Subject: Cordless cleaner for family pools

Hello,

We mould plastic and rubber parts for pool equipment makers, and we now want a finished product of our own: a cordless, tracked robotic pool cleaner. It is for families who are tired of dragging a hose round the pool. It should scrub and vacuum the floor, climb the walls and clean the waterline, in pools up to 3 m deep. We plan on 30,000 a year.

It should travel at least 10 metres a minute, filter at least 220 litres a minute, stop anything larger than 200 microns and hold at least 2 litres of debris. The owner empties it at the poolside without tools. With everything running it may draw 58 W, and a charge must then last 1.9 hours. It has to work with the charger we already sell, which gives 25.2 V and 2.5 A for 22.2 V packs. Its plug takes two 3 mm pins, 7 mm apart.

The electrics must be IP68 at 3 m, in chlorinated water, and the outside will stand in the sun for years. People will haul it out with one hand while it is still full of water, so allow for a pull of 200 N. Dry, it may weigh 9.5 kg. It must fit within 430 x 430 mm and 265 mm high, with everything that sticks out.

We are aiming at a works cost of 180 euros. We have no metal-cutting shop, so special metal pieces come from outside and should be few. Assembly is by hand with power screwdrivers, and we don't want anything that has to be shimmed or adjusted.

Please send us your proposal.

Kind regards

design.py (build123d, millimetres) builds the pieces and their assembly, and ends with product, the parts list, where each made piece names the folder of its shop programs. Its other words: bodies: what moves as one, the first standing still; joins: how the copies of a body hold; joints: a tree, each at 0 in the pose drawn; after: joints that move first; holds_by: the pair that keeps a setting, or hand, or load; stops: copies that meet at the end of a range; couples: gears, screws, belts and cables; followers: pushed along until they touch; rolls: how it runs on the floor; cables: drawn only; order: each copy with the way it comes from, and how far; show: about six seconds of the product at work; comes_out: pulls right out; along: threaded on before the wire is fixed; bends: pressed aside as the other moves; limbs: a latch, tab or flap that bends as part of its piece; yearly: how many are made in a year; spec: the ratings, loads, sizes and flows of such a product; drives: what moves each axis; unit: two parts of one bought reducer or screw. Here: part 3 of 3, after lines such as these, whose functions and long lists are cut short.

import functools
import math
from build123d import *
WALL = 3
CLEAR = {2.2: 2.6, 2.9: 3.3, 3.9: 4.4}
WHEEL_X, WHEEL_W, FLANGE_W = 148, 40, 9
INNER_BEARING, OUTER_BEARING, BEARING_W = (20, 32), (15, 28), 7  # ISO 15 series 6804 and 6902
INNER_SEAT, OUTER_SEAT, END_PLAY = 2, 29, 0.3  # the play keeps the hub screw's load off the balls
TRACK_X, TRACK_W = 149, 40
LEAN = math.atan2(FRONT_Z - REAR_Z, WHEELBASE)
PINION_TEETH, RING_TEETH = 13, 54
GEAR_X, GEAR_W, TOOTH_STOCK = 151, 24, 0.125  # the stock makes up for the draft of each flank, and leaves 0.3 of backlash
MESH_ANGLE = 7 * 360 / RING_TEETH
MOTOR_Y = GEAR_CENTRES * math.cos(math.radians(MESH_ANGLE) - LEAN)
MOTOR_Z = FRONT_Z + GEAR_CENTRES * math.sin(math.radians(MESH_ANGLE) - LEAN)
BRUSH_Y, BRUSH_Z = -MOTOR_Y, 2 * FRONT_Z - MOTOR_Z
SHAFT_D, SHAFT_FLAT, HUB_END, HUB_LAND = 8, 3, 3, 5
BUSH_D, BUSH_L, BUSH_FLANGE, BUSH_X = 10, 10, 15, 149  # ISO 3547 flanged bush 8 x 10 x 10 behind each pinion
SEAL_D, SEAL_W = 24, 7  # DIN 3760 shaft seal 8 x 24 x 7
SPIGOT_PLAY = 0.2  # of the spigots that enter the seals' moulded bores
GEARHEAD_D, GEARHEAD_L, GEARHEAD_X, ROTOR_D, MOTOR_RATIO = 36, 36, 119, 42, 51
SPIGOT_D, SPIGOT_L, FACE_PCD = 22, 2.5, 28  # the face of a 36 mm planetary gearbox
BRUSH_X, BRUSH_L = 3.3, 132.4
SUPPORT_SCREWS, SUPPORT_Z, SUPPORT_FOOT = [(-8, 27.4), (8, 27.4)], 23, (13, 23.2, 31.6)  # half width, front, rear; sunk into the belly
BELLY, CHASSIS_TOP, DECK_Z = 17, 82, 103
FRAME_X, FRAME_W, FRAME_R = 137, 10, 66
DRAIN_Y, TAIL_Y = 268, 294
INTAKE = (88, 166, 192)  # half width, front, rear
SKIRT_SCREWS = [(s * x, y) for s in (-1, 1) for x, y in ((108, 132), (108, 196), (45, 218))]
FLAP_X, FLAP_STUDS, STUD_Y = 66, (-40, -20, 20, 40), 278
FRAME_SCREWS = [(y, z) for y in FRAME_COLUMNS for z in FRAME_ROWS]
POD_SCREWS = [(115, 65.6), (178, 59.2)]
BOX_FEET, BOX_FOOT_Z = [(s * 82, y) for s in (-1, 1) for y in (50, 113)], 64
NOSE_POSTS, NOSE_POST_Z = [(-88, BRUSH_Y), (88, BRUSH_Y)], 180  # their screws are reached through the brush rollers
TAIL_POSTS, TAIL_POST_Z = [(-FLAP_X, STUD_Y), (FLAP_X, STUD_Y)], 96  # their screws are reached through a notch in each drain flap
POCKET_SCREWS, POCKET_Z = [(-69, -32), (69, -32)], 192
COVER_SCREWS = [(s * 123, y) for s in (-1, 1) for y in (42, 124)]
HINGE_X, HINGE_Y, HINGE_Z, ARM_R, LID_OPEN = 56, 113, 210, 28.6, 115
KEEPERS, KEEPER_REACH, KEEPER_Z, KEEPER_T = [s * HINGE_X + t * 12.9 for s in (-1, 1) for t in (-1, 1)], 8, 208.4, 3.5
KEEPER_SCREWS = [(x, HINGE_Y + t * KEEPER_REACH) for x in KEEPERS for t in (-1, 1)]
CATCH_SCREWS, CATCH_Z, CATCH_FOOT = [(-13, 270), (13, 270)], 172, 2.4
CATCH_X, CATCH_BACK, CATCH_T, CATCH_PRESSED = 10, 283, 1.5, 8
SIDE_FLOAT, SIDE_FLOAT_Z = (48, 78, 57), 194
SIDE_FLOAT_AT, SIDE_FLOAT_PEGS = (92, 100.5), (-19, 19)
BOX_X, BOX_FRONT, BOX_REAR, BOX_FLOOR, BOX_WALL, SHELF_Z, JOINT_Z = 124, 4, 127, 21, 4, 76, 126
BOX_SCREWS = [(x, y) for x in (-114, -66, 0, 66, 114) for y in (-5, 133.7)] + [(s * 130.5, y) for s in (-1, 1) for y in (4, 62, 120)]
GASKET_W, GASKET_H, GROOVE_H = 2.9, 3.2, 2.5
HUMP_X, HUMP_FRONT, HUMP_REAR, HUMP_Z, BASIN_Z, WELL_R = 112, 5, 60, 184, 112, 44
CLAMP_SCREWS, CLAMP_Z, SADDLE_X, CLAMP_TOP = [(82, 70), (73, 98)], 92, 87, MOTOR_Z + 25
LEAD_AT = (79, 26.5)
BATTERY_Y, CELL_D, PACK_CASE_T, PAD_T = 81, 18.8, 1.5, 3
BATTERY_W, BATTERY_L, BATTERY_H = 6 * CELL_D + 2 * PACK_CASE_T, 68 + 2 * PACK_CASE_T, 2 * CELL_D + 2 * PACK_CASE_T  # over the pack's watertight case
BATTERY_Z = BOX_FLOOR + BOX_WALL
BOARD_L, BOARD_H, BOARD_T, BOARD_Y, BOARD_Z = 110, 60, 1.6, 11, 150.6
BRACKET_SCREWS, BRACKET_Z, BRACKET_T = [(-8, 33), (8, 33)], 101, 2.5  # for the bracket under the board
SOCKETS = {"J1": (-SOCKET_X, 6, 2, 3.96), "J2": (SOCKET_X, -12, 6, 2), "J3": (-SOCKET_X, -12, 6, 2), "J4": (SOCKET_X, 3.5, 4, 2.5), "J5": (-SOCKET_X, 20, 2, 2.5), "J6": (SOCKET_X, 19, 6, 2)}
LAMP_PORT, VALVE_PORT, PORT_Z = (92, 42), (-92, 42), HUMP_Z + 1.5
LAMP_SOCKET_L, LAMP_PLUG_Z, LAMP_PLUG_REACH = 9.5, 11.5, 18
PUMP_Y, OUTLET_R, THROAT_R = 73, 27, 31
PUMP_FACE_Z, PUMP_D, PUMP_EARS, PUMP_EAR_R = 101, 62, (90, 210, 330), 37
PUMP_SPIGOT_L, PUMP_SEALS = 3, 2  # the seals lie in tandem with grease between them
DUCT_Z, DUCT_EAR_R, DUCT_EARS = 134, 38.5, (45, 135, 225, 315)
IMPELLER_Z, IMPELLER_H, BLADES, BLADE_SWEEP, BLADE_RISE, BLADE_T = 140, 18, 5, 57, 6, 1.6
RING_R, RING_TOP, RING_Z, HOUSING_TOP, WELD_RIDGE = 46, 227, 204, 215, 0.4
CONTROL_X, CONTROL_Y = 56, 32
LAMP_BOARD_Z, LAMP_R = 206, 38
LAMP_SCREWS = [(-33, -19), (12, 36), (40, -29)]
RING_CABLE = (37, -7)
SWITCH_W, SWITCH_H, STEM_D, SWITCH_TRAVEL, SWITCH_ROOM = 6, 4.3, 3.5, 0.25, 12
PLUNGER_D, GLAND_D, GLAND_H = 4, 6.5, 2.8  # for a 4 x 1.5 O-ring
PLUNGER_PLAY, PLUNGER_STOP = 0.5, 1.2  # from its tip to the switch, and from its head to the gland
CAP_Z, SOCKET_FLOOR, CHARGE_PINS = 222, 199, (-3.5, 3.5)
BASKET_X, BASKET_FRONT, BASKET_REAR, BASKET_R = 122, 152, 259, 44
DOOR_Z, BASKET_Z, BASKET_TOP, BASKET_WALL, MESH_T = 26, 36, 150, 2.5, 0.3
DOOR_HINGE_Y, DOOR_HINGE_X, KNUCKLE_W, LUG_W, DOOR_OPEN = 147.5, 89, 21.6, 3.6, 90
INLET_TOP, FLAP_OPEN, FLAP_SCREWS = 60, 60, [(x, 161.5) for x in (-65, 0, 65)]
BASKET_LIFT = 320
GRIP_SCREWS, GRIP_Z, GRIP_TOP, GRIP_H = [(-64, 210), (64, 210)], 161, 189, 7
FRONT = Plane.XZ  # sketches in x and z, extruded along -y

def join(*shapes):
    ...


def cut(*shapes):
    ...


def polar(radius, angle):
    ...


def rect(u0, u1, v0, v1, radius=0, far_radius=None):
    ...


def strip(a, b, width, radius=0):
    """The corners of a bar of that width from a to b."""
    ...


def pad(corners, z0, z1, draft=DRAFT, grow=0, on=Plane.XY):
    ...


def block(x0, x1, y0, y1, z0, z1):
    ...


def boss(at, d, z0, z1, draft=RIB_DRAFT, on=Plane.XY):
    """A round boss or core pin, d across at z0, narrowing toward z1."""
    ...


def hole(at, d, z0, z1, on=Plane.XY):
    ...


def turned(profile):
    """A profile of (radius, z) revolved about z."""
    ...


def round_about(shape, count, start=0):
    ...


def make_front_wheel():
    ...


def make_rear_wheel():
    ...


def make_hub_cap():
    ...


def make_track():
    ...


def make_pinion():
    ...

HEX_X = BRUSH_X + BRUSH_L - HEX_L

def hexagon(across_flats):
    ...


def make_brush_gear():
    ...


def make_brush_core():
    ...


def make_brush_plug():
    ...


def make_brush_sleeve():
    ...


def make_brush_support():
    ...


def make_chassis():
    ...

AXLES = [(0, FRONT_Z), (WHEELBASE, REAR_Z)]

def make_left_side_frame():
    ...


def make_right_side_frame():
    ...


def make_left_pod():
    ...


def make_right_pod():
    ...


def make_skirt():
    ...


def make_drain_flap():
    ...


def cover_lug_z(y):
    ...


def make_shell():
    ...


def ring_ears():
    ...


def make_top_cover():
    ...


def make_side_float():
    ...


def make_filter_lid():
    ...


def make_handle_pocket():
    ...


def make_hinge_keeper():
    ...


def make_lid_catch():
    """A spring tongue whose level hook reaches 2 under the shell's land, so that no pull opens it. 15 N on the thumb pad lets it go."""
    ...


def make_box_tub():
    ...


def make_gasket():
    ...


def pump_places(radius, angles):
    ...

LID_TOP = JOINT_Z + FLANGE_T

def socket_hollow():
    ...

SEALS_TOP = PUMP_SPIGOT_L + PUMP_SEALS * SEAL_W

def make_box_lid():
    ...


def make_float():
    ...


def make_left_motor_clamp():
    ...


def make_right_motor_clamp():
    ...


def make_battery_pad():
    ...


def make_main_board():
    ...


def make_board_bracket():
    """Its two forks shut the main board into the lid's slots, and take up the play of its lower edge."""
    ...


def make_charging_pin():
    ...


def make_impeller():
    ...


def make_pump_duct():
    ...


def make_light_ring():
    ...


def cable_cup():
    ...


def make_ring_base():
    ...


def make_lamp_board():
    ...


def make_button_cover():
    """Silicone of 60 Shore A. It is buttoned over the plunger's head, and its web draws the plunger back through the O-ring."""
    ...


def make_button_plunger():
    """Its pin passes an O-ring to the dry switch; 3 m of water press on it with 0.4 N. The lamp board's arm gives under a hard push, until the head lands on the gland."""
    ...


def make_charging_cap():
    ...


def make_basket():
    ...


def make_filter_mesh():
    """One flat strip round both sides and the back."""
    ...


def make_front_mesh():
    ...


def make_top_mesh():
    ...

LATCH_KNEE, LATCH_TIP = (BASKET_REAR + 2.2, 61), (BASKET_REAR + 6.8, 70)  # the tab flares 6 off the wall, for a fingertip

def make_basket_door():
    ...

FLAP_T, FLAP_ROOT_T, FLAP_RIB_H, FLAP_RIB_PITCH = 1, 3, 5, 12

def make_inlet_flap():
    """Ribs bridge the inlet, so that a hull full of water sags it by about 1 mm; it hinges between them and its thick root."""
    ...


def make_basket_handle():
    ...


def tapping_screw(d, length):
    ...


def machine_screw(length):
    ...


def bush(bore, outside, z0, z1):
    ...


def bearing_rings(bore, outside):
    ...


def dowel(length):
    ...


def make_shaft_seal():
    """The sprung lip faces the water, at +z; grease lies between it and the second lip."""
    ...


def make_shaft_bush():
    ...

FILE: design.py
def make_gearbox():
    """The planetary gearbox's case; its face is at z = 0. It is ordered with a long shaft and with two slots that take its torque, as no screw may pierce the box's wall."""
    r, back, bore = GEARHEAD_D / 2, -GEARHEAD_L, SHAFT_D / 2 + 0.05
    with BuildPart() as part:
        join(turned([(bore, SPIGOT_L), (SPIGOT_D / 2 - 0.4, SPIGOT_L), (SPIGOT_D / 2, SPIGOT_L - 0.4), (SPIGOT_D / 2, 0), (r - 0.4, 0), (r, -0.4), (r, -5), (r - 0.3, -5.3), (r, -5.6), (r, back), (8, back), (8, back + 3), (bore, back + 3)]))
        cut(*round_about(block(-1.7, 1.7, 12, r + 1, -3, 0), 2), *round_about(hole((FACE_PCD / 2, 0), 3, 0, -7), 4, 45))
    return part.part


def make_sun_pinion():
    with BuildPart() as part:
        join(hole((0, 0), SHAFT_D, 4 - GEARHEAD_L, -8.5), hole((0, 0), 4, -9, -4.5))
        cut(hole((0, 0), 4, 4 - GEARHEAD_L, -22))
    return part.part


def make_drive_stator():
    """Spigot, commutation board and windings, behind the gearbox."""
    back = -GEARHEAD_L
    with BuildPart() as part:
        join(turned([(2.05, back + 2.8), (8, back + 2.8), (8, back), (13, back), (13, back - 3), (20, back - 3), (20, back - 4.6), (6, back - 4.6), (6, back - 8), (15.5, back - 8), (15.5, back - 25), (2.05, back - 25)]))
    return part.part


def make_drive_rotor():
    with BuildPart() as part:
        join(turned([(0, -22), (2, -22), (2, -63), (16, -63), (16, -41.4), (ROTOR_D / 2, -41.4), (ROTOR_D / 2, -66, 2), (5, -66), (5, -67), (0, -67)]))
    return part.part


def shaft(start, flat, end):
    return (hole((0, 0), SHAFT_D, start, end - 0.7) + boss((0, 0), SHAFT_D, end - 0.7, end, 40)) - [block(SHAFT_FLAT, SHAFT_D, -5, 5, flat, end + 1), hole((0, 0), 4, end - 10, end)]


DRIVE_SHAFT_END = GEAR_X + GEAR_W - HUB_END - GEARHEAD_X
PUMP_SHAFT_END = IMPELLER_Z + IMPELLER_H - HUB_END - PUMP_FACE_Z


def make_drive_shaft():
    with BuildPart() as part:
        join(shaft(-8.4, GEAR_X - 0.5 - GEARHEAD_X, DRIVE_SHAFT_END))
        cut(hole((0, 0), 4.1, -8.4, -4.4))
    return part.part


def make_pump_stator():
    """Its spigot centres it in the seals' bore, and backs them."""
    bore, spigot, top = SHAFT_D / 2 + 0.05, (SEAL_D - SPIGOT_PLAY) / 2, PUMP_SPIGOT_L - 0.05
    with BuildPart() as part:
        join(turned([(bore, top), (spigot - 0.3, top), (spigot, top - 0.3), (spigot, 0), (PUMP_D / 2, 0), (PUMP_D / 2, -2), (12, -2), (12, -3.4), (PUMP_D / 2, -3.4), (PUMP_D / 2, -5), (10, -5), (10, -8),
                     (25.5, -8), (25.5, -23), (bore, -23)]))
        join(*(pad(strip(polar(28, a), polar(PUMP_EAR_R + 4, a), 9, 3), 0, -2, 0) for a in PUMP_EARS))
        cut(*(hole(polar(PUMP_EAR_R, a), CLEAR[2.9], 0, -2) for a in PUMP_EARS))
    return part.part


def make_pump_rotor():
    with BuildPart() as part:
        join(turned([(0, -25), (26, -25), (26, -5.6), (PUMP_D / 2, -5.6), (PUMP_D / 2, -28, 3), (7, -28), (7, -29), (0, -29)]), shaft(-26, IMPELLER_Z - 0.5 - PUMP_FACE_Z, PUMP_SHAFT_END))
    return part.part


def make_battery():
    """Twelve 18650 cells in two layers, with the protection board across one end, in a watertight case. The round cap on top is its one-way vent."""
    with BuildPart() as part:
        join(pad(rect(-BATTERY_W / 2, BATTERY_W / 2, 0, BATTERY_H, 2.5), -BATTERY_L / 2, BATTERY_L / 2, 0, on=FRONT), hole((0, 27), 12, BATTERY_H - 1, BATTERY_H + 2))
    return part.part


SOCKET_SIZES = {2: (3.9, 4.5, 8), 2.5: (4.9, 5.75, 9.8), 3.96: (3.9, 8.5, 13)}  # JST PH, XH and VH: length over the pins, width, height with the plug


def socket(ways, pitch):
    more, width, height = SOCKET_SIZES[pitch]
    length = (ways - 1) * pitch + more
    with BuildPart() as part:
        join(block(-width / 2, width / 2, -length / 2, length / 2, 0, 0.7 * height), block(0.6 - width / 2, width / 2 - 0.6, 0.5 - length / 2, length / 2 - 0.5, 0, height))
        cut(block(width / 2 - 0.6, width, -0.8, 0.8, 0.25 * height, height))  # the key
    return part.part


def make_lamp_socket():
    """It goes in from inside the box, so that its lead's plug needn't pass the hole; its flange bears at z = 0."""
    with BuildPart() as part:
        join(hole((0, 0), 10, 0, LAMP_SOCKET_L), pad(hexagon(15), -3, 0, 0), hole((0, 0), 9, -9, -3))
        cut(hole((0, 0), 8, LAMP_SOCKET_L - 5.5, LAMP_SOCKET_L))
    return part.part


def make_lamp_plug():
    with BuildPart() as part:
        join(hole((0, 0), 8, -5, 0), hole((0, 0), 10, 0, 7), pad(rect(-4.5, 4.5, -4.5, 4.5, 2), 7, 16, 2), boss((0, LAMP_PLUG_Z), 8, 0, LAMP_PLUG_REACH, 3, FRONT))
    return part.part


def make_relief_valve():
    with BuildPart() as part:
        join(hole((0, 0), 12, -12, 0), pad(hexagon(18), 0, 3, 0), turned([(0, 3), (8.5, 3), (8.5, 8, 1), (0, 8)]))
        cut(*round_about(block(6.5, 9, -1.5, 1.5, 3, 4.5), 6))
    return part.part


def thin_nut(thread, flats, height):
    corner = flats / math.sqrt(3)
    bevel = (corner - flats / 2) * 0.8
    with BuildPart() as part:
        join(pad(hexagon(flats), 0, height, 0) & turned([(thread / 2, 0), (flats / 2, 0), (corner + 0.01, bevel), (corner + 0.01, height - bevel), (flats / 2, height), (thread / 2, height)]))
    return part.part


def o_ring(bore, cord):
    with BuildPart() as part:
        Torus((bore + cord) / 2, cord / 2)
    return part.part


def make_switch_body():
    with BuildPart() as part:
        join(block(-SWITCH_W / 2, SWITCH_W / 2, -SWITCH_W / 2, SWITCH_W / 2, 0, 3.5), *(block(-4.5, 4.5, y - 0.35, y + 0.35, 0, 0.3) for y in (-2.25, 2.25)))
        cut(hole((0, 0), STEM_D + 0.2, 2.2, 3.5))
    return part.part


def make_switch_stem():
    with BuildPart() as part:
        join(turned([(0, 2.7), (STEM_D / 2, 2.7), (STEM_D / 2, SWITCH_H - 0.15), (STEM_D / 2 - 0.15, SWITCH_H), (0, SWITCH_H)]))
    return part.part


def make_cable_potting():
    with BuildPart() as part:
        join(cable_cup())
        cut(hole((0, 0), 4, RING_Z - 7, RING_Z))
    return part.part


def make_socket_potting():
    with BuildPart() as part:
        join(socket_hollow() & block(-10, 10, -10, 10, SOCKET_FLOOR - 7, SOCKET_FLOOR))
        cut(*(hole((x, 0), 3, SOCKET_FLOOR - 7, SOCKET_FLOOR) for x in CHARGE_PINS))
    return part.part


# ---------------------------------------------------------------- assembly

SIDES = (1, -1)  # left, right


def outward(side, x, y, z):
    """A place on one side: z points outward, x along the line from the front axle to the rear one."""
    return Plane((side * x, y, z), (0, math.cos(LEAN), -math.sin(LEAN)), (side, 0, 0)).location


def level(side, x, y, z):
    return Plane((side * x, y, z), (0, 1, 0), (side, 0, 0)).location


def down(x, y, z):
    return Pos(x, y, z) * Rot(180, 0, 0)


def inward(side, x, y, z):
    return level(side, x, y, z) * Rot(180, 0, 0)


def on_board(x, up, out):
    return Vector(x, BOARD_Y + BOARD_T + out, BOARD_Z + up)


if __name__ == "__main__":
    front_wheel, rear_wheel, hub_cap, track, pinion = make_front_wheel(), make_rear_wheel(), make_hub_cap(), make_track(), make_pinion()
    brush_gear, brush_core, brush_plug, brush_sleeve = make_brush_gear(), make_brush_core(), make_brush_plug(), make_brush_sleeve()
    gearbox, sun_pinion, drive_shaft = make_gearbox(), make_sun_pinion(), make_drive_shaft()
    drive_stator, drive_rotor, shaft_seal, shaft_bush, side_float = make_drive_stator(), make_drive_rotor(), make_shaft_seal(), make_shaft_bush(), make_side_float()
    drain_flap, keeper, charging_pin, battery_pad = make_drain_flap(), make_hinge_keeper(), make_charging_pin(), make_battery_pad()
    inner_race, inner_ring = bearing_rings(*INNER_BEARING)
    outer_race, outer_ring = bearing_rings(*OUTER_BEARING)
    small_screw, frame_screw, axle_screw, board_screw = tapping_screw(2.9, 9.5), tapping_screw(3.9, 13), tapping_screw(3.9, 16), tapping_screw(2.2, 6.5)
    m4_screw, washer, insert = machine_screw(10), bush(4.3, 12, 0, 1), bush(4, 5, -8, 0)
    lid_pin, door_pin, six_way = dowel(26), dowel(30), socket(6, 2)

    hubs = [outward(s, WHEEL_X, *axle) for axle in AXLES for s in SIDES]
    cap_z = OUTER_SEAT + BEARING_W
    drives = [outward(s, GEARHEAD_X, MOTOR_Y, MOTOR_Z) * Rot(0, 0, s * MESH_ANGLE) for s in SIDES]
    brushes = [outward(s, BRUSH_X, BRUSH_Y, BRUSH_Z) * Rot(0, 0, s * (MESH_ANGLE + 5 * 360 / PINION_TEETH) + 180) for s in SIDES]  # at rest the driver holes stand upright
    shaft_ends = [*(place * Pos(0, 0, GEAR_X + GEAR_W - GEARHEAD_X) for place in drives), Pos(0, PUMP_Y, IMPELLER_Z + IMPELLER_H)]
    pump, board = Pos(0, PUMP_Y, 0), Plane((0, BOARD_Y, BOARD_Z), (-1, 0, 0), (0, 1, 0)).location
    sockets = {name: board * Pos(-x, up, BOARD_T) for name, (x, up, ways, pitch) in SOCKETS.items()}
    button, switch = Pos(CONTROL_X, CONTROL_Y, HOUSING_TOP), Pos(CONTROL_X, CONTROL_Y, LAMP_BOARD_Z + BOARD_T)

    assembly = Compound(children=[
        Location() * make_chassis(),  # Chassis-1
        Location() * make_left_side_frame(),  # Left side frame-1
        Location() * make_right_side_frame(),  # Right side frame-1
        Location() * make_left_pod(),  # Left pod-1
        Location() * make_right_pod(),  # Right pod-1
        Location() * make_skirt(),  # Skirt-1
        *[Pos(s * FLAP_X, DRAIN_Y + 3.8, CHASSIS_TOP - WALL + 0.1) * Rot(-0.9, 0, 0) * drain_flap for s in SIDES],  # Drain flap
        *[level(s, FRAME_X + WALL, *at) * frame_screw for s in SIDES for at in FRAME_SCREWS],  # Frame screw
        *[inward(s, FRAME_X, *at) * small_screw for s in SIDES for at in POD_SCREWS],  # Pod screw
        *[level(s, BUSH_X, MOTOR_Y, MOTOR_Z) * shaft_bush for s in SIDES],  # Shaft bush
        *[down(*at, BELLY - 2) * small_screw for at in SKIRT_SCREWS],  # Skirt screw
        Location() * make_shell(),  # Shell-1
        Location() * make_top_cover(),  # Top cover-1
        *[Pos(s * SIDE_FLOAT_AT[0], SIDE_FLOAT_AT[1], SIDE_FLOAT_Z) * side_float for s in SIDES],  # Side float
        Location() * make_handle_pocket(),  # Handle pocket-1
        Location() * make_filter_lid(),  # Filter lid-1
        Location() * make_lid_catch(),  # Lid catch-1
        *[level(s, HINGE_X - 13, HINGE_Y, HINGE_Z) * lid_pin for s in SIDES],  # Lid pin
        *[Pos(x, HINGE_Y, KEEPER_Z) * keeper for x in KEEPERS],  # Hinge keeper
        *[down(*at, KEEPER_Z - KEEPER_T) * small_screw for at in KEEPER_SCREWS],  # Keeper screw
        *[down(*at, CATCH_Z - CATCH_FOOT) * small_screw for at in CATCH_SCREWS],  # Catch screw
        *[down(*at, POCKET_Z - 2.5) * small_screw for at in POCKET_SCREWS],  # Pocket screw
        *[down(x, y, cover_lug_z(y)) * small_screw for x, y in COVER_SCREWS],  # Cover screw
        *[down(*at, NOSE_POST_Z - WALL) * frame_screw for at in NOSE_POSTS],  # Nose screw
        *[down(*at, TAIL_POST_Z - 2.5) * small_screw for at in TAIL_POSTS],  # Tail screw
        *[place * front_wheel for place in hubs[:2]],  # Front wheel
        *[place * rear_wheel for place in hubs[2:]],  # Rear wheel
        *[place * Pos(0, 0, INNER_SEAT) * inner_race for place in hubs],  # Inboard bearing inner ring
        *[place * Pos(0, 0, INNER_SEAT) * inner_ring for place in hubs],  # Inboard bearing outer ring
        *[place * Pos(0, 0, OUTER_SEAT) * outer_race for place in hubs],  # Outboard bearing inner ring
        *[place * Pos(0, 0, OUTER_SEAT) * outer_ring for place in hubs],  # Outboard bearing outer ring
        *[place * Pos(0, 0, cap_z) * hub_cap for place in hubs],  # Hub cap
        *[place * Pos(0, 0, cap_z + 1.5) * axle_screw for place in hubs],  # Hub screw
        *[outward(s, TRACK_X, *AXLES[0]) * track for s in SIDES],  # Track
        Location() * make_brush_support(),  # Brush support-1
        *[down(*at, SUPPORT_Z - 3.15) * small_screw for at in SUPPORT_SCREWS],  # Support screw
        *[place * brush_core for place in brushes],  # Brush core
        *[place * brush_plug for place in brushes],  # Brush plug
        *[place * brush_sleeve for place in brushes],  # Brush sleeve
        *[place * Pos(0, 0, HEX_X - BRUSH_X) * brush_gear for place in brushes],  # Brush gear
        *[place * Pos(0, 0, HEX_X - BRUSH_X + 3) * axle_screw for place in brushes],  # Brush screw
        Location() * make_box_tub(),  # Box tub-1
        Location() * make_box_lid(),  # Box lid-1
        Pos(0, 0, JOINT_Z - GROOVE_H) * make_gasket(),  # Gasket-1
        *[Pos(*at, JOINT_Z) * insert for at in BOX_SCREWS],  # Insert
        *[Pos(*at, LID_TOP) * m4_screw for at in BOX_SCREWS],  # Box screw
        *[down(*at, BOX_FOOT_Z - WALL) * frame_screw for at in BOX_FEET],  # Foot screw
        *[place * shaft_seal for place in (*(level(s, BOX_X, MOTOR_Y, MOTOR_Z) for s in SIDES), *(pump * Pos(0, 0, PUMP_FACE_Z + SEALS_TOP - (k + 1) * SEAL_W) for k in range(PUMP_SEALS)))],  # Shaft seal
        *[level(s, GEARHEAD_X, MOTOR_Y, MOTOR_Z) * gearbox for s in SIDES],  # Gearbox
        *[place * sun_pinion for place in drives],  # Sun pinion
        *[level(s, GEARHEAD_X, MOTOR_Y, MOTOR_Z) * drive_stator for s in SIDES],  # Drive stator
        *[place * drive_rotor for place in drives],  # Drive rotor
        *[place * drive_shaft for place in drives],  # Drive shaft
        *[place * Pos(0, 0, GEAR_X - GEARHEAD_X) * pinion for place in drives],  # Pinion
        *[place * washer for place in shaft_ends],  # Shaft washer
        *[place * Pos(0, 0, 1) * m4_screw for place in shaft_ends],  # Shaft screw
        Location() * make_left_motor_clamp(),  # Left motor clamp-1
        Location() * make_right_motor_clamp(),  # Right motor clamp-1
        *[Pos(s * x, y, CLAMP_Z + 2.5) * small_screw for s in SIDES for x, y in CLAMP_SCREWS],  # Clamp screw
        Pos(0, BATTERY_Y, BATTERY_Z) * make_battery(),  # Battery-1
        *[Pos(s * 2.5 * CELL_D, BATTERY_Y, BATTERY_Z + BATTERY_H) * battery_pad for s in SIDES],  # Battery pad
        board * make_main_board(),  # Main board-1
        Location() * make_board_bracket(),  # Board bracket-1
        *[down(*at, BRACKET_Z - BRACKET_T) * small_screw for at in BRACKET_SCREWS],  # Bracket screw
        sockets["J1"] * socket(*SOCKETS["J1"][2:]),  # Battery connector-1
        sockets["J2"] * six_way,  # Left drive connector-1
        sockets["J3"] * six_way,  # Right drive connector-1
        sockets["J4"] * socket(*SOCKETS["J4"][2:]),  # Pump connector-1
        sockets["J5"] * socket(*SOCKETS["J5"][2:]),  # Charge connector-1
        sockets["J6"] * six_way,  # Lamp connector-1
        *[Pos(x - CONTROL_X, CONTROL_Y, SOCKET_FLOOR) * charging_pin for x in CHARGE_PINS],  # Charging pin
        Pos(-CONTROL_X, CONTROL_Y, CAP_Z) * make_charging_cap(),  # Charging cap-1
        Pos(-CONTROL_X, CONTROL_Y) * make_socket_potting(),  # Socket potting-1
        Pos(*LAMP_PORT, HUMP_Z - WALL) * make_lamp_socket(),  # Lamp socket-1
        Pos(*LAMP_PORT, HUMP_Z - WALL + 0.575) * o_ring(10, 1.5),  # Lamp socket seal-1

        Pos(*LAMP_PORT, PORT_Z) * thin_nut(10, 13, 2.5),  # Lamp socket nut-1
        Pos(*LAMP_PORT, HUMP_Z - WALL + LAMP_SOCKET_L) * make_lamp_plug(),  # Lamp plug-1
        Pos(*VALVE_PORT, PORT_Z) * make_relief_valve(),  # Relief valve-1
        Pos(*VALVE_PORT, (HUMP_Z + PORT_Z) / 2) * o_ring(12, 2),  # Valve seal-1
        Pos(*VALVE_PORT, HUMP_Z - WALL - 6) * thin_nut(12, 18, 6),  # Valve nut-1
        Location() * make_float(),  # Float-1
        pump * Pos(0, 0, PUMP_FACE_Z) * make_pump_stator(),  # Pump stator-1
        pump * Pos(0, 0, PUMP_FACE_Z) * make_pump_rotor(),  # Pump rotor-1
        *[down(*at, PUMP_FACE_Z - 2) * small_screw for at in pump_places(PUMP_EAR_R, PUMP_EARS)],  # Pump screw
        pump * Pos(0, 0, IMPELLER_Z) * make_impeller(),  # Impeller-1
        pump * Pos(0, 0, DUCT_Z) * make_pump_duct(),  # Pump duct-1
        *[Pos(*at, DUCT_Z + 2.5) * small_screw for at in pump_places(DUCT_EAR_R, DUCT_EARS)],  # Duct screw
        pump * make_light_ring(),  # Light ring-1
        pump * Pos(0, 0, -WELD_RIDGE) * make_ring_base(),  # Ring base-1
        pump * Pos(0, 0, LAMP_BOARD_Z) * make_lamp_board(),  # Lamp board-1
        switch * make_switch_body(),  # Switch-1
        switch * make_switch_stem(),  # Switch stem-1
        button * Pos(0, 0, 0.75) * o_ring(PLUNGER_D, 1.5),  # Button seal-1
        pump * Pos(*RING_CABLE, -WELD_RIDGE) * make_cable_potting(),  # Cable potting-1
        *[pump * down(*at, LAMP_BOARD_Z) * board_screw for at in LAMP_SCREWS],  # Lamp board screw
        *[down(*at, RING_Z) * small_screw for at in ring_ears()],  # Ring screw
        button * make_button_cover(),  # Button cover-1
        button * make_button_plunger(),  # Button plunger-1
        Location() * make_basket(),  # Basket-1
        Location() * make_filter_mesh(),  # Filter mesh-1
        Location() * make_front_mesh(),  # Front mesh-1
        Location() * make_top_mesh(),  # Top mesh-1
        Location() * make_basket_handle(),  # Basket handle-1
        *[Pos(*at, GRIP_Z + 2.5) * small_screw for at in GRIP_SCREWS],  # Handle screw
        Location() * make_basket_door(),  # Basket door-1
        *[level(s, DOOR_HINGE_X - 15, DOOR_HINGE_Y, BASKET_Z) * door_pin for s in SIDES],  # Door pin
        Pos(0, 0, INLET_TOP) * make_inlet_flap(),  # Inlet flap-1
        *[Pos(*at, INLET_TOP + FLAP_ROOT_T) * small_screw for at in FLAP_SCREWS],  # Flap screw
    ])


def copies(name, count, first=1):
    return [f"{name}-{k}" for k in range(first, first + count)]


def made(name, material, finish, **more):
    return {name: {"folder": name.lower().replace(" ", "_"), "material": material, "finish": finish, **more}}


def screws(size, *names):
    return {name: {"bought": size, "material": "stainless steel 316", "finish": "stainless steel"} for name in names}


def thread(male, d, pitch, start, end):
    return {"male": male, "d": d, "pitch": pitch, "from": [0, 0, start], "to": [0, 0, end]}


def tapped_end(end):
    return [thread(False, 4, 0.7, end, end - 10)]


def put(names, way=None, travel=40, **more):
    return {"put": [names] if isinstance(names, str) else names, **({"from": way, "travel": travel} if way else {}), **more}


def hinge(name, y, z, x=0, **more):
    return {"name": name, "type": "hinge", "on": "chassis", "moves": name, "at": [x, y, z], "axis": [1, 0, 0], **more}


def lead(d, finish, *stops):
    return {"d": d, "finish": finish, "through": [["chassis", list(at), list(way)] for at, way in stops]}


def plug(name, along=0):
    x, up, ways, pitch = SOCKETS[name]
    return on_board(x, up + along, SOCKET_SIZES[pitch][2]), (0, -1, 0)


UP, BELOW = [0, 0, 1], [0, 0, -1]
HANDS = [(1, "left", 1), (2, "right", -1)]  # copy number, name, side
MOTOR_LEADS = [("red rubber", -1.7), ("black rubber", 0), ("yellow rubber", 1.7)]  # plus, minus and the signal cores, side by side
GREY, BLACK, ORANGE, WHITE, MESH = "#4b4b4e plastic", "#1b1b1d plastic", "#f7902a plastic", "#f1f1ee plastic", "light grey fabric"
MESH_PANELS = ["Filter mesh-1", "Front mesh-1", "Top mesh-1"]
DRIVE_MOTOR = "brushless motor BLDC3830, 22.2 V 12 W, 5400 rpm, with driver and Hall sensors"
GEARBOX = "planetary gearbox 36 mm, 51:1, 2 N m"
PUMP_MOTOR = "brushless outrunner pump motor 62 mm, 22.2 V 36 W, 2800 rpm, with driver"


def bearing(name, k):
    return [f"{name} bearing inner ring-{k}", f"{name} bearing outer ring-{k}"]


def wheel_steps(wheel_copy, k, side):
    return [put(wheel_copy), put(bearing("Inboard", k), [-side, 0, 0], 20), put(bearing("Outboard", k), [side, 0, 0], 20)]


product = {
    "name": "Cordless tracked pool cleaner",
    "yearly": 30000,
    "pieces": {
        **made("Chassis", "ABS", BLACK), **made("Left side frame", "PP-GF30", GREY), **made("Right side frame", "PP-GF30", GREY),
        **made("Left pod", "ABS", BLACK), **made("Right pod", "ABS", BLACK), **made("Skirt", "TPE", "black rubber"), **made("Drain flap", "silicone", "orange rubber"),
        **made("Shell", "ASA", GREY), **made("Top cover", "ASA", GREY), **made("Filter lid", "ASA", GREY), **made("Handle pocket", "ASA", "#303033 plastic"),
        **made("Lid catch", "acetal (POM)", BLACK), **made("Hinge keeper", "ABS", ORANGE),
        **made("Front wheel", "acetal (POM)", ORANGE), **made("Rear wheel", "acetal (POM)", ORANGE), **made("Hub cap", "ASA", ORANGE), **made("Track", "rubber EPDM", "black rubber"),
        **made("Pinion", "acetal (POM)", WHITE), **made("Brush gear", "acetal (POM)", WHITE), **made("Brush core", "ABS", BLACK), **made("Brush plug", "acetal (POM)", BLACK),
        **made("Brush sleeve", "rubber EPDM", "black rubber"), **made("Brush support", "PP-GF30", BLACK),
        **made("Box tub", "PC-ABS", BLACK), **made("Box lid", "PC-ABS", BLACK), **made("Gasket", "rubber EPDM", "grey rubber"), **made("Float", "foam", "grey foam"),
        **made("Side float", "foam", "grey foam"), **made("Board bracket", "ABS", BLACK),
        **made("Left motor clamp", "ABS", BLACK), **made("Right motor clamp", "ABS", BLACK), **made("Battery pad", "foam", "black foam"),
        **made("Main board", "FR4", "#1c3f94 plastic"), **made("Lamp board", "FR4", "#3fae5a plastic"), **made("Charging pin", "brass C260", "gold"), **made("Charging cap", "silicone", ORANGE),
        **made("Impeller", "PP-GF30", ORANGE), **made("Pump duct", "ABS", ORANGE), **made("Light ring", "PC", "clear"), **made("Ring base", "PC", "clear"),
        **made("Button cover", "silicone", ORANGE), **made("Button plunger", "ABS", "yellow plastic"),
        **made("Basket", "ABS", WHITE), **made("Basket door", "ABS", WHITE), **made("Basket handle", "ABS", BLACK),
        **made("Filter mesh", "fabric", MESH), **made("Front mesh", "fabric", MESH), **made("Top mesh", "fabric", MESH),  # woven polyester, 180 micron
        **made("Inlet flap", "silicone", "white rubber"),
        "Gearbox": {"bought": GEARBOX, "finish": "steel", "grams": 205},
        "Sun pinion": {"bought": GEARBOX, "material": "steel", "finish": "steel", "grams": 8},
        "Drive stator": {"bought": DRIVE_MOTOR, "finish": "copper", "grams": 90},
        "Drive rotor": {"bought": DRIVE_MOTOR, "finish": "#dcdcd8 paint", "material": "steel", "grams": 95},
        "Drive shaft": {"bought": GEARBOX, "material": "stainless steel 316", "finish": "stainless steel", "grams": 23, "threads": tapped_end(DRIVE_SHAFT_END)},
        "Pump stator": {"bought": PUMP_MOTOR, "finish": "steel", "grams": 240},
        "Pump rotor": {"bought": PUMP_MOTOR, "material": "stainless steel 316", "finish": "#dcdcd8 paint", "grams": 180, "threads": tapped_end(PUMP_SHAFT_END)},
        "Battery": {"bought": "lithium-ion battery pack 6S2P, 12 cells 18650, 22.2 V 5.2 Ah, with protection board and thermistor, in a welded PC-ABS case, watertight at 3 m, with sealed leads and a one-way vent", "finish": "#5b9be0 plastic", "grams": 675},
        "Shaft seal": {"bought": "rotary shaft seal DIN 3760, 8 x 24 x 7, type AS with two lips, pressure type for 3 bar, FKM, stainless spring, greased", "material": "rubber FKM", "finish": "black rubber", "grams": 5},
        "Shaft bush": {"bought": "flanged plain bush 8 x 10 x 10, flange 15, plastic", "material": "filled pa6 with solid lubricant", "finish": "dark grey plastic", "grams": 0.55},
        "Lamp socket": {"bought": "M8 panel socket, 6 pins, rear mounting M10 x 0.75, potted, IP68, with lead", "material": "stainless steel 316", "finish": "stainless steel", "grams": 8,
                        "threads": [thread(True, 10, 0.75, LAMP_SOCKET_L, 0), thread(False, 8, 1, LAMP_SOCKET_L, LAMP_SOCKET_L - 5.5)]},
        "Lamp socket nut": {"bought": "panel nut M10 x 0.75", "material": "stainless steel 316", "finish": "stainless steel", "grams": 1.3, "threads": [thread(False, 10, 0.75, 0, 2.5)]},
        "Lamp plug": {"bought": "M8 right-angle plug, 6 pins, IP68, moulded on its cable", "material": "tpu", "finish": "black plastic", "grams": 5, "threads": [thread(True, 8, 1, 0, -5)]},
        # It lets out the gas of a failing cell, and its port takes the leak tester; the water's pressure only shuts it
        "Relief valve": {"bought": "pressure relief valve M12 x 1.5, one way, opens at 0.2 bar, IP68", "material": "pa6", "finish": "black plastic", "grams": 4, "threads": [thread(True, 12, 1.5, 0, -12)]},
        **{f"{name} seal": {"bought": f"ORING {size}", "material": "rubber EPDM", "finish": "black rubber"} for name, size in (("Valve", "12x2"), ("Lamp socket", "10x1.5"), ("Button", "4x1.5"))},
        **{f"{name} potting": {"bought": f"polyurethane potting resin, {ml} ml", "material": "resin", "finish": "black plastic", "grams": ml} for name, ml in (("Cable", 0.1), ("Socket", 0.4))},
        **{name: {"bought": "tactile switch, 6 mm square, 4.3 high, surface mount, 2.6 N", "material": material, "finish": "black plastic", "grams": grams}
           for name, material, grams in (("Switch", "pa6", 0.25), ("Switch stem", "pom", 0.022))},
        "Battery connector": {"bought": "JST VH header and plug, 2 ways, 10 A", "finish": "white plastic", "grams": 1.5},
        "Pump connector": {"bought": "JST XH header and plug, 4 ways, 3 A", "finish": "white plastic", "grams": 1},
        "Charge connector": {"bought": "JST XH header and plug, 2 ways, 3 A", "finish": "white plastic", "grams": 0.6},
        **{f"{name} connector": {"bought": "JST PH header and plug, 6 ways, 2 A", "finish": "white plastic", "grams": 0.8} for name in ("Left drive", "Right drive", "Lamp")},
        **{f"{name} bearing {part} ring": {"bought": f"BEARING {size}", "material": "stainless steel 316", "finish": "stainless steel"} for name, size in (("Inboard", 6804), ("Outboard", 6902)) for part in ("inner", "outer")},
        **screws("TAPPING 2.9x9.5", *(f"{name} screw" for name in ("Skirt", "Pod", "Bracket", "Keeper", "Catch", "Pocket", "Cover", "Tail", "Support", "Clamp", "Pump", "Duct", "Ring", "Handle", "Flap"))),
        **screws("TAPPING 3.9x13", "Frame screw", "Nose screw", "Foot screw"), **screws("TAPPING 3.9x16", "Hub screw", "Brush screw"), **screws("TAPPING 2.2x6.5", "Lamp board screw"),
        # The shaft screws are bought with a locking patch, which isn't drawn
        **screws("ISO7045 M4x10", "Box screw", "Shaft screw"), **screws("large washer ISO 7093, 4.3 x 12 x 1", "Shaft washer"),
        **screws("centre-grooved pin ISO 8742, 3 x 26", "Lid pin"), **screws("centre-grooved pin ISO 8742, 3 x 30", "Door pin"), **screws("ISO4035 M12x1.5", "Valve nut"),
        "Insert": {"bought": "INSERT M4x8"},
    },
    "bodies": {
        "chassis": ["Chassis-1"],
        **{f"{hand} {name}": parts for k, hand, side in HANDS for name, parts in {
            "drive": [f"Drive shaft-{k}", f"Pinion-{k}", f"Shaft washer-{k}", f"Shaft screw-{k}"],
            "rotor": [f"Drive rotor-{k}", f"Sun pinion-{k}"],
            "front wheel": [f"Front wheel-{k}", f"Inboard bearing outer ring-{k}", f"Outboard bearing outer ring-{k}"],
            "rear wheel": [f"Rear wheel-{k}", f"Inboard bearing outer ring-{k + 2}", f"Outboard bearing outer ring-{k + 2}"],
            "brush": [f"Brush {part}-{k}" for part in ("core", "plug", "sleeve", "gear", "screw")]}.items()},
        "pump": ["Pump rotor-1", "Impeller-1", "Shaft washer-3", "Shaft screw-3"],
        "button": ["Button plunger-1"],
        "switch": ["Switch stem-1"],
        "lid": ["Filter lid-1", "Lid catch-1", *copies("Lid pin", 2), *copies("Catch screw", 2)],
        "basket": ["Basket-1", *MESH_PANELS, "Basket handle-1", *copies("Handle screw", 2)],
        "door": ["Basket door-1", "Inlet flap-1", *copies("Door pin", 2), *copies("Flap screw", 3)],
    },
    "joins": [
        # The knurled inserts are melted in with a hot tip, not pressed cold
        *([insert, "Box tub-1", "press"] for insert in copies("Insert", len(BOX_SCREWS))),
        # Each motor comes screwed to its gearbox from inside by their maker
        # Bearing rings and brush plugs are push fits that needn't grip: shoulders, hub caps and the brush support shut them in
        *(pair for k, hand, side in HANDS for pair in (
            [f"Drive stator-{k}", f"Gearbox-{k}", "press"], [f"Sun pinion-{k}", f"Drive rotor-{k}", "press"],
            [f"Shaft seal-{k}", "Box tub-1", "press"], [f"Drain flap-{k}", "Chassis-1", "snap"], [f"Battery pad-{k}", "Battery-1", "glue"], [f"Charging pin-{k}", "Box lid-1", "press"],
            [f"Shaft seal-{k + 2}", "Box lid-1", "press"], [f"Shaft bush-{k}", f"{hand.capitalize()} side frame-1", "press"], [f"Side float-{k}", "Top cover-1", "press"],
            [f"Brush sleeve-{k}", f"Brush core-{k}", "press"], [f"Brush plug-{k}", f"Brush core-{k}", "press"], [f"Lid pin-{k}", "Filter lid-1", "press"], [f"Door pin-{k}", "Basket door-1", "press"],
            *([f"{name} bearing outer ring-{k + n}", f"{wheel_name}-{k}", "press"] for name in ("Inboard", "Outboard") for n, wheel_name in ((0, "Front wheel"), (2, "Rear wheel"))),
            *([f"Inboard bearing inner ring-{k + n}", f"{hand.capitalize()} side frame-1", "press"] for n in (0, 2)))),
        *([f"{name} connector-1", "Main board-1", "solder"] for name in ("Battery", "Left drive", "Right drive", "Pump", "Charge", "Lamp")),
        ["Float-1", "Box lid-1", "press"], ["Charging cap-1", "Box lid-1", "press"],
        ["Switch-1", "Lamp board-1", "solder"], ["Ring base-1", "Light ring-1", "weld"],
        *(["Basket-1", panel, "overmould"] for panel in MESH_PANELS), ["Cable potting-1", "Ring base-1", "glue"], ["Socket potting-1", "Box lid-1", "glue"],
    ],
    "joints": [
        *(joint for k, hand, side in HANDS for joint in (
            hinge(f"{hand} drive", MOTOR_Y, MOTOR_Z, side * GEARHEAD_X), hinge(f"{hand} rotor", MOTOR_Y, MOTOR_Z, side * (GEARHEAD_X - GEARHEAD_L)),
            hinge(f"{hand} front wheel", *AXLES[0], side * (WHEEL_X + WHEEL_W / 2)), hinge(f"{hand} rear wheel", *AXLES[1], side * (WHEEL_X + WHEEL_W / 2)),
            hinge(f"{hand} brush", BRUSH_Y, BRUSH_Z, side * BRUSH_L / 2))),
        {"name": "pump", "type": "hinge", "on": "chassis", "moves": "pump", "at": [0, PUMP_Y, PUMP_FACE_Z], "axis": UP},
        *({"name": name, "type": "slide", "on": "chassis", "moves": name, "at": [CONTROL_X, CONTROL_Y, HOUSING_TOP], "axis": BELOW, "range": [0, travel]}
          for name, travel in (("button", PLUNGER_PLAY + SWITCH_TRAVEL), ("switch", SWITCH_TRAVEL))),
        hinge("lid", HINGE_Y, HINGE_Z, range=[0, LID_OPEN], after={"lid catch": CATCH_PRESSED}, holds_by=["Lid catch-1", "Shell-1"]),
        {"name": "basket", "type": "slide", "on": "chassis", "moves": "basket", "at": [0, GRIP_SCREWS[0][1], BASKET_Z], "axis": UP, "range": [0, BASKET_LIFT], "after": {"lid catch": CATCH_PRESSED, "lid": LID_OPEN}, "comes_out": True, "holds_by": "hand"},
        {"name": "door", "type": "hinge", "on": "basket", "moves": "door", "at": [0, DOOR_HINGE_Y, BASKET_Z], "axis": [-1, 0, 0], "range": [0, DOOR_OPEN],
         "after": {"lid catch": CATCH_PRESSED, "lid": LID_OPEN, "basket": BASKET_LIFT, "door latch": 5}, "holds_by": ["Basket door-1", "Basket-1"]},
    ],
    "stops": [{"joint": "lid", "at": 0, "between": ["Filter lid-1", "Shell-1"]}, {"joint": "lid", "at": LID_OPEN, "between": ["Filter lid-1", "Top cover-1"]}, {"joint": "basket", "at": 0, "between": ["Basket door-1", "Chassis-1"]},
              *({"joint": "door", "at": angle, "between": ["Basket door-1", "Basket-1"]} for angle in (0, DOOR_OPEN))],
    "followers": [{"joint": "switch", "between": ["Switch stem-1", "Button plunger-1"], "toward": -1}],
    "bends": [["Button cover-1", "Button plunger-1"]],
    "limbs": [{"name": "lid catch", "of": "Lid catch-1", "box": [[-CATCH_X - 1, CATCH_BACK - 10, 130], [CATCH_X + 1, CATCH_BACK + 12, CATCH_Z - CATCH_FOOT - 1.5]],
               "at": [0, CATCH_BACK - CATCH_T / 2, CATCH_Z - CATCH_FOOT - 1.5], "axis": [-1, 0, 0], "range": [0, CATCH_PRESSED]},
              {"name": "door latch", "of": "Basket door-1", "box": [[-12, BASKET_REAR, BASKET_Z + 1], [12, LATCH_TIP[0] + 2, LATCH_TIP[1] + 2]], "at": [0, BASKET_REAR + 1.3, BASKET_Z + 1], "axis": [-1, 0, 0], "range": [0, 5]},
              {"name": "inlet flap", "of": "Inlet flap-1", "box": [[-100, INTAKE[1] + 1, -1], [100, INTAKE[2] + 10, FLAP_RIB_H + 1]], "at": [0, INTAKE[1] + 1, INLET_TOP + FLAP_T / 2], "axis": [1, 0, 0], "range": [0, FLAP_OPEN]}],
    "couples": [couple for k, hand, side in HANDS for couple in (
        {"follows": f"{hand} rotor", "drive": f"{hand} drive", "ratio": MOTOR_RATIO, "between": [f"Sun pinion-{k}", f"Drive shaft-{k}"], "unit": True},
        {"follows": f"{hand} front wheel", "drive": f"{hand} drive", "ratio": PINION_TEETH / RING_TEETH, "between": [f"Front wheel-{k}", f"Pinion-{k}"]},
        {"follows": f"{hand} brush", "drive": f"{hand} front wheel", "ratio": RING_TEETH / PINION_TEETH, "between": [f"Brush gear-{k}", f"Front wheel-{k}"]},
        {"follows": f"{hand} rear wheel", "drive": f"{hand} front wheel", "between": [f"Rear wheel-{k}", f"Front wheel-{k}"], "belt": f"Track-{k}"})],
    "drives": [*({"joint": f"{hand} drive", "by": [f"Drive stator-{k}", f"Drive rotor-{k}"], "rated": 0.9, "peak": 2, "speed": 636} for k, hand, side in HANDS),
               {"joint": "pump", "by": ["Pump stator-1", "Pump rotor-1"], "rated": 0.1, "peak": 0.15, "speed": 16800}],
    # Rails: battery 22.2 V, 2.6 A in use and 5.7 A for moments, through a 5 A fuse; from it the motor rail, 22.2 V, by a shunt and a 50 A switch, and 3.3 V for the logic by a step-down converter, 0.1 A.
    # Charger: 25.2 V, 2.5 A, by the two pins, the white leads, J5 and a blocking diode; its voltage holds the motor rail open. Battery: red and black leads to J1; the pack has its own temperature cut-off.
    # Drive motors: own drivers and Hall sensors, 0.5 A each in use, 0.7 A rated, 1.6 A peak, a 2 A fuse each; supply, speed, direction, brake and tacho by six leads from J2 (left) and J3 (right).
    # Pump motor: own driver, 1.6 A (2.5 A peak), a 3 A fuse; supply, speed and tacho by four leads from J4. Its own shunt tells the controller whether it runs in water. Gyroscope and buzzer are on the main board.
    # Lamps and button: 3.3 V, 30 mA, through a resettable fuse, J6, the sealed socket, its plug and the six-core cable. The button makes the controller open the motor rail, which stops all three drives.
    # The leads from the tub lie in loops, so that the box lid lifts far enough to unplug them; the ring's cable is coiled, so that it is plugged in with the shell held above.
    "cables": [
        *(lead(2, colour, ((x, BATTERY_Y - BATTERY_L / 2, 52), (0, -1, 0.6)), ((x, 40.5, 66), UP), ((x + 1, 41, 112), UP), ((-62, 45 + 0.6 * along, 136), (-1, 0.1, 0.1)),
               ((-96, 46 + 0.6 * along, 149), UP), ((-70, 45 + 0.6 * along, 161), (1, 0, -0.1)), plug("J1", along))
          for colour, x, along in (("red rubber", -38, 2), ("black rubber", -41, -2))),
        *(lead(1.6, colour, ((side * LEAD_AT[0], LEAD_AT[1] + t, MOTOR_Z + 19.4), UP), ((side * LEAD_AT[0], LEAD_AT[1] + t, MOTOR_Z + 30), UP), ((side * 88, 38 + t, 143), (side, 0.8, 0)),
               ((side * (104 - t), 52.5, 122), BELOW), ((side * (108 - t), 66, 96), (0, 1, -0.2)), ((side * (104 - t), 88, 84), (0, 0.3, -1)), ((side * (104 - t), 74, 68), (0, -1, 0)),
               ((side * (100 - t), 54, 90), (-0.2 * side, 0, 1)), ((side * (96 - t), 52.5, 124), UP), ((side * 78, 50 + t, 137), (-side, -0.3, 0.1)),
               ((side * 54, 35, 141 - 1.5 * t), (-side, -0.6, -0.1)), plug(f"J{k + 1}", -2.5 * t)) for k, hand, side in HANDS for colour, t in MOTOR_LEADS),
        *(lead(1.6, colour, ((15.5 + t, PUMP_Y - 27 + t / 2, PUMP_FACE_Z - 4.2), (0.5, -0.87, 0)), ((27 + t, 28, 108), (0.5, -0.1, 0.85)), ((37 + t, 36, 130), (0.2, 0.2, 1)),
               ((41 + t, 37, 146), (0.2, -0.2, 1)), plug("J4", 2 * t)) for colour, t in MOTOR_LEADS),
        *(lead(1.5, "white rubber", ((x - CONTROL_X, CONTROL_Y, SOCKET_FLOOR - 8), BELOW), ((x - CONTROL_X, CONTROL_Y + 1, HUMP_Z - 5), (0, 0.3, -1)), ((x / 2 - 50, 34, 171 + x / 3), (1, -0.4, -0.2)), plug("J5", x / 3)) for x in CHARGE_PINS),
        lead(4, "black rubber", ((*LAMP_PORT, HUMP_Z - WALL - 9), BELOW), ((80, LAMP_PORT[1], 159), (-1, 0, 0)), ((58, 38, 166), (-1, -0.2, 0.3)), plug("J6")),
        lead(4, "black rubber", ((LAMP_PORT[0], LAMP_PORT[1] - LAMP_PLUG_REACH, HUMP_Z - WALL + LAMP_SOCKET_L + LAMP_PLUG_Z), (0, -1, 0)), ((76, 10, 196), (-1, 0, -0.2)), ((32, 12, 193), (-1, 0, 0)),
             ((18, 25, 192.5), (0, 1, 0)), ((32, 39, 192), (1, 0.3, 0)), ((62, 50, 191), (1, 0, -0.1)), ((78, 33, 188), (0, -1, 0)), ((58, 15, 186.5), (-1, 0, 0)), ((37, 34, 186.5), (0, 1, 0)),
             ((37, 53, 185.5), (0, 1, -0.1)), ((RING_CABLE[0], RING_CABLE[1] + PUMP_Y, RING_Z - 7), UP), ((RING_CABLE[0], RING_CABLE[1] + PUMP_Y, LAMP_BOARD_Z), UP)),
        lead(1, "black fabric", ((-CONTROL_X - 4.6, CONTROL_Y, CAP_Z + 6), (-1, 0.3, 0)), ((-96, CONTROL_Y + 2, 220), (-1, -0.3, -0.2)), ((-105, CONTROL_Y + 8, 216), (0, 1, 0)),
             ((-95, CONTROL_Y + 14, 219), (1, -0.2, 0.3)), ((-80.5, CONTROL_Y + 3.7, 215), BELOW)),  # the charging cap's tether
    ],
    "order": [
        {"group": "board", "steps": [put("Main board-1"), put([f"{name} connector-1" for name in ("Battery", "Left drive", "Right drive", "Pump", "Charge", "Lamp")], [0, 1, 0], 20)]},
        {"group": "box lid", "steps": [
            put("Box lid-1"), put("Shaft seal-3", BELOW, 30), put("Shaft seal-4", BELOW, 20), put(["Pump stator-1", "Pump rotor-1"], BELOW, 80), put(copies("Pump screw", 3), BELOW), put(copies("Charging pin", 2), UP),
            put("Socket potting-1", in_place="poured"), put("Valve seal-1", UP), put("Relief valve-1", UP), put("Valve nut-1", BELOW, 70),
            put("Lamp socket seal-1", BELOW, 70), put("Lamp socket-1", BELOW, 80), put("Lamp socket nut-1", UP),
            put("@board", BELOW, 90), put("Board bracket-1", BELOW), put(copies("Bracket screw", 2), BELOW)]},
        *({"group": f"{hand} gearmotor", "steps": [put([f"Gearbox-{k}", f"Sun pinion-{k}", f"Drive shaft-{k}"]), put([f"Drive stator-{k}", f"Drive rotor-{k}"], [-side, 0, 0], 20)]} for k, hand, side in HANDS),
        {"group": "box", "steps": [
            put("Box tub-1"), put(copies("Insert", len(BOX_SCREWS)), UP, 15), put("Battery-1", UP, 110), put(copies("Battery pad", 2), UP, 70),
            *(step for k, hand, side in HANDS for step in (put(f"Shaft seal-{k}", [side, 0, 0], 20), put(f"@{hand} gearmotor", path=[[-side * 58, 0, 0], [0, 0, 60]]))),
            put(["Left motor clamp-1", "Right motor clamp-1"], UP, 70), put(copies("Clamp screw", 4), UP), put("Gasket-1", UP, 20),
            put("@box lid", UP, 70), put(copies("Box screw", len(BOX_SCREWS)), UP, 20),
            put("Impeller-1", UP, 50), put("Shaft washer-3", UP), put("Shaft screw-3", UP), put("Pump duct-1", UP, 80), put(copies("Duct screw", 4), UP, 70), put("Float-1", UP, 55)]},
        {"group": "basket", "steps": [
            put(MESH_PANELS), put("Basket-1", UP, 130), put("Basket handle-1", UP), put(copies("Handle screw", 2), UP),
            {"group": "door", "steps": [put("Basket door-1"), put("Inlet flap-1", UP), put(copies("Flap screw", 3), UP)]}, put("@door", BELOW, 50),
            *(put(f"Door pin-{k}", [side, 0, 0]) for k, hand, side in HANDS)]},
        {"group": "light ring", "steps": [
            {"group": "lamps", "steps": [put("Lamp board-1"), put(["Switch-1", "Switch stem-1"], UP)]},
            put("Light ring-1"), put("@lamps", BELOW), put(copies("Lamp board screw", 3), BELOW), put("Ring base-1", BELOW),
            put("Cable potting-1", in_place="poured"), put("Button seal-1", UP),
            {"group": "button", "steps": [put("Button plunger-1"), put("Button cover-1", UP)]}, put("@button", UP)]},
        {"group": "lid", "steps": [put("Filter lid-1"), put("Lid catch-1", BELOW), put(copies("Catch screw", 2), BELOW), *(put(f"Lid pin-{k}", [side, 0, 0]) for k, hand, side in HANDS)]},
        {"group": "top", "steps": [put("Top cover-1"), put("@lid", BELOW, 60), put(copies("Hinge keeper", 4), BELOW), put(copies("Keeper screw", len(KEEPER_SCREWS)), BELOW), put("@light ring", BELOW, 60), put(copies("Ring screw", 4), BELOW),
                                    put(copies("Side float", 2), BELOW)]},
        {"group": "shell", "steps": [put("Shell-1"), put("Handle pocket-1", path=[[0, 0, -30], [0, 30, 0], [0, 0, -120]]), put(copies("Pocket screw", 2), BELOW, 30), put("@top", UP, 100), put(copies("Cover screw", 4), BELOW, 30)]},
        {"group": "brush", "steps": [
            *({"group": f"{hand} roller", "steps": [put(f"Brush core-{k}"), put(f"Brush plug-{k}", [-side, 0, 0]), put(f"Brush sleeve-{k}", [side, 0, 0], 140)]} for k, hand, side in HANDS),
            put("Brush support-1"), *(put(f"@{hand} roller", [side, 0, 0]) for k, hand, side in HANDS)]},
        *({"group": f"{hand} track", "steps": [
            {"group": f"{hand} front wheel", "steps": wheel_steps(f"Front wheel-{k}", k, side)}, {"group": f"{hand} rear wheel", "steps": wheel_steps(f"Rear wheel-{k}", k + 2, side)},
            put(f"Track-{k}"), put(f"@{hand} front wheel", [side, 0, 0], 50), put(f"@{hand} rear wheel", [side, 0, 0], 50)]} for k, hand, side in HANDS),
        *({"group": f"{hand} side", "steps": [put(f"{hand.capitalize()} side frame-1"), put(f"Shaft bush-{k}", [side, 0, 0]), put(f"{hand.capitalize()} pod-1", [side, 0, 0]), put(copies("Pod screw", 2, 2 * k - 1), [-side, 0, 0])]}
          for k, hand, side in HANDS),
        put("Chassis-1"), put("Skirt-1", BELOW), put(copies("Skirt screw", 6), BELOW), put("@box", UP, 130),
        *(step for k, hand, side in HANDS for step in (put(f"@{hand} side", [side, 0, 0], 50), put(copies("Frame screw", 4, 4 * k - 3), [side, 0, 0]))),
        put(copies("Foot screw", 4), BELOW, 65), put("@basket", UP, 170), put("Lamp plug-1", UP),
        put("@shell", UP, 150), put(copies("Nose screw", 2), BELOW, 100), put(copies("Tail screw", 2), BELOW), put(copies("Drain flap", 2), BELOW, 80),
        put("@brush", BELOW, 100), put(copies("Support screw", 2), BELOW),
        *(step for k, hand, side in HANDS for step in (
            put(f"Brush gear-{k}", [side, 0, 0], 80), put(f"Brush screw-{k}", [side, 0, 0], 85), put(f"Pinion-{k}", [side, 0, 0]), put(f"Shaft washer-{k}", [side, 0, 0]), put(f"Shaft screw-{k}", [side, 0, 0]),
            put(f"@{hand} track", [side, 0, 0], 50), put([f"Hub cap-{k}", f"Hub cap-{k + 2}"], [side, 0, 0]), put([f"Hub screw-{k}", f"Hub screw-{k + 2}"], [side, 0, 0]))),
        put("Charging cap-1", UP),
    ],
    "rolls": {"along": [0, -1, 0], "wheels": [["left front wheel", "Front wheel-1"]], "driven_by": "left front wheel"},
    "show": [{"move": {"button": PLUNGER_PLAY + SWITCH_TRAVEL}, "seconds": 0.2}, {"light": True, "move": {"button": 0, "pump": 720, "inlet flap": FLAP_OPEN}, "seconds": 0.5},
             {"move": {"left drive": 720, "right drive": 720, "pump": 2520}, "seconds": 1.6, "steady": True},
             {"move": {"left drive": 0, "right drive": 0, "pump": 4320}, "seconds": 1.6, "steady": True},
             {"move": {"lid catch": CATCH_PRESSED, "inlet flap": 0}, "seconds": 0.2}, {"move": {"lid": LID_OPEN}, "seconds": 0.7}, {"move": {"basket": 150}, "seconds": 0.7},
             {"move": {"basket": 0}, "seconds": 0.6}, {"move": {"lid": 0}, "seconds": 0.6}, {"move": {"lid catch": 0}, "seconds": 0.1}],
    # With the pump at full speed and both tracks running it draws 2.6 A, which the 115 Wh pack gives for just under two hours
    "spec": {"grams": 8200, "volts": 22.2, "watts": 58, "ip": 68, "run_hours": 1.9,
             "loads": [{"on": "Shell-1", "newtons": 200, "way": UP, "at": [0, -35, 205]}],  # lifted out by its handle, full of water
             "flows": [{"of": "water", "bar": 0.05, "in": [0, sum(INTAKE[1:]) / 2, BELLY + 2], "out": [8, PUMP_Y + 5, RING_TOP - 8], "open": {"inlet flap": FLAP_OPEN}}]},
}
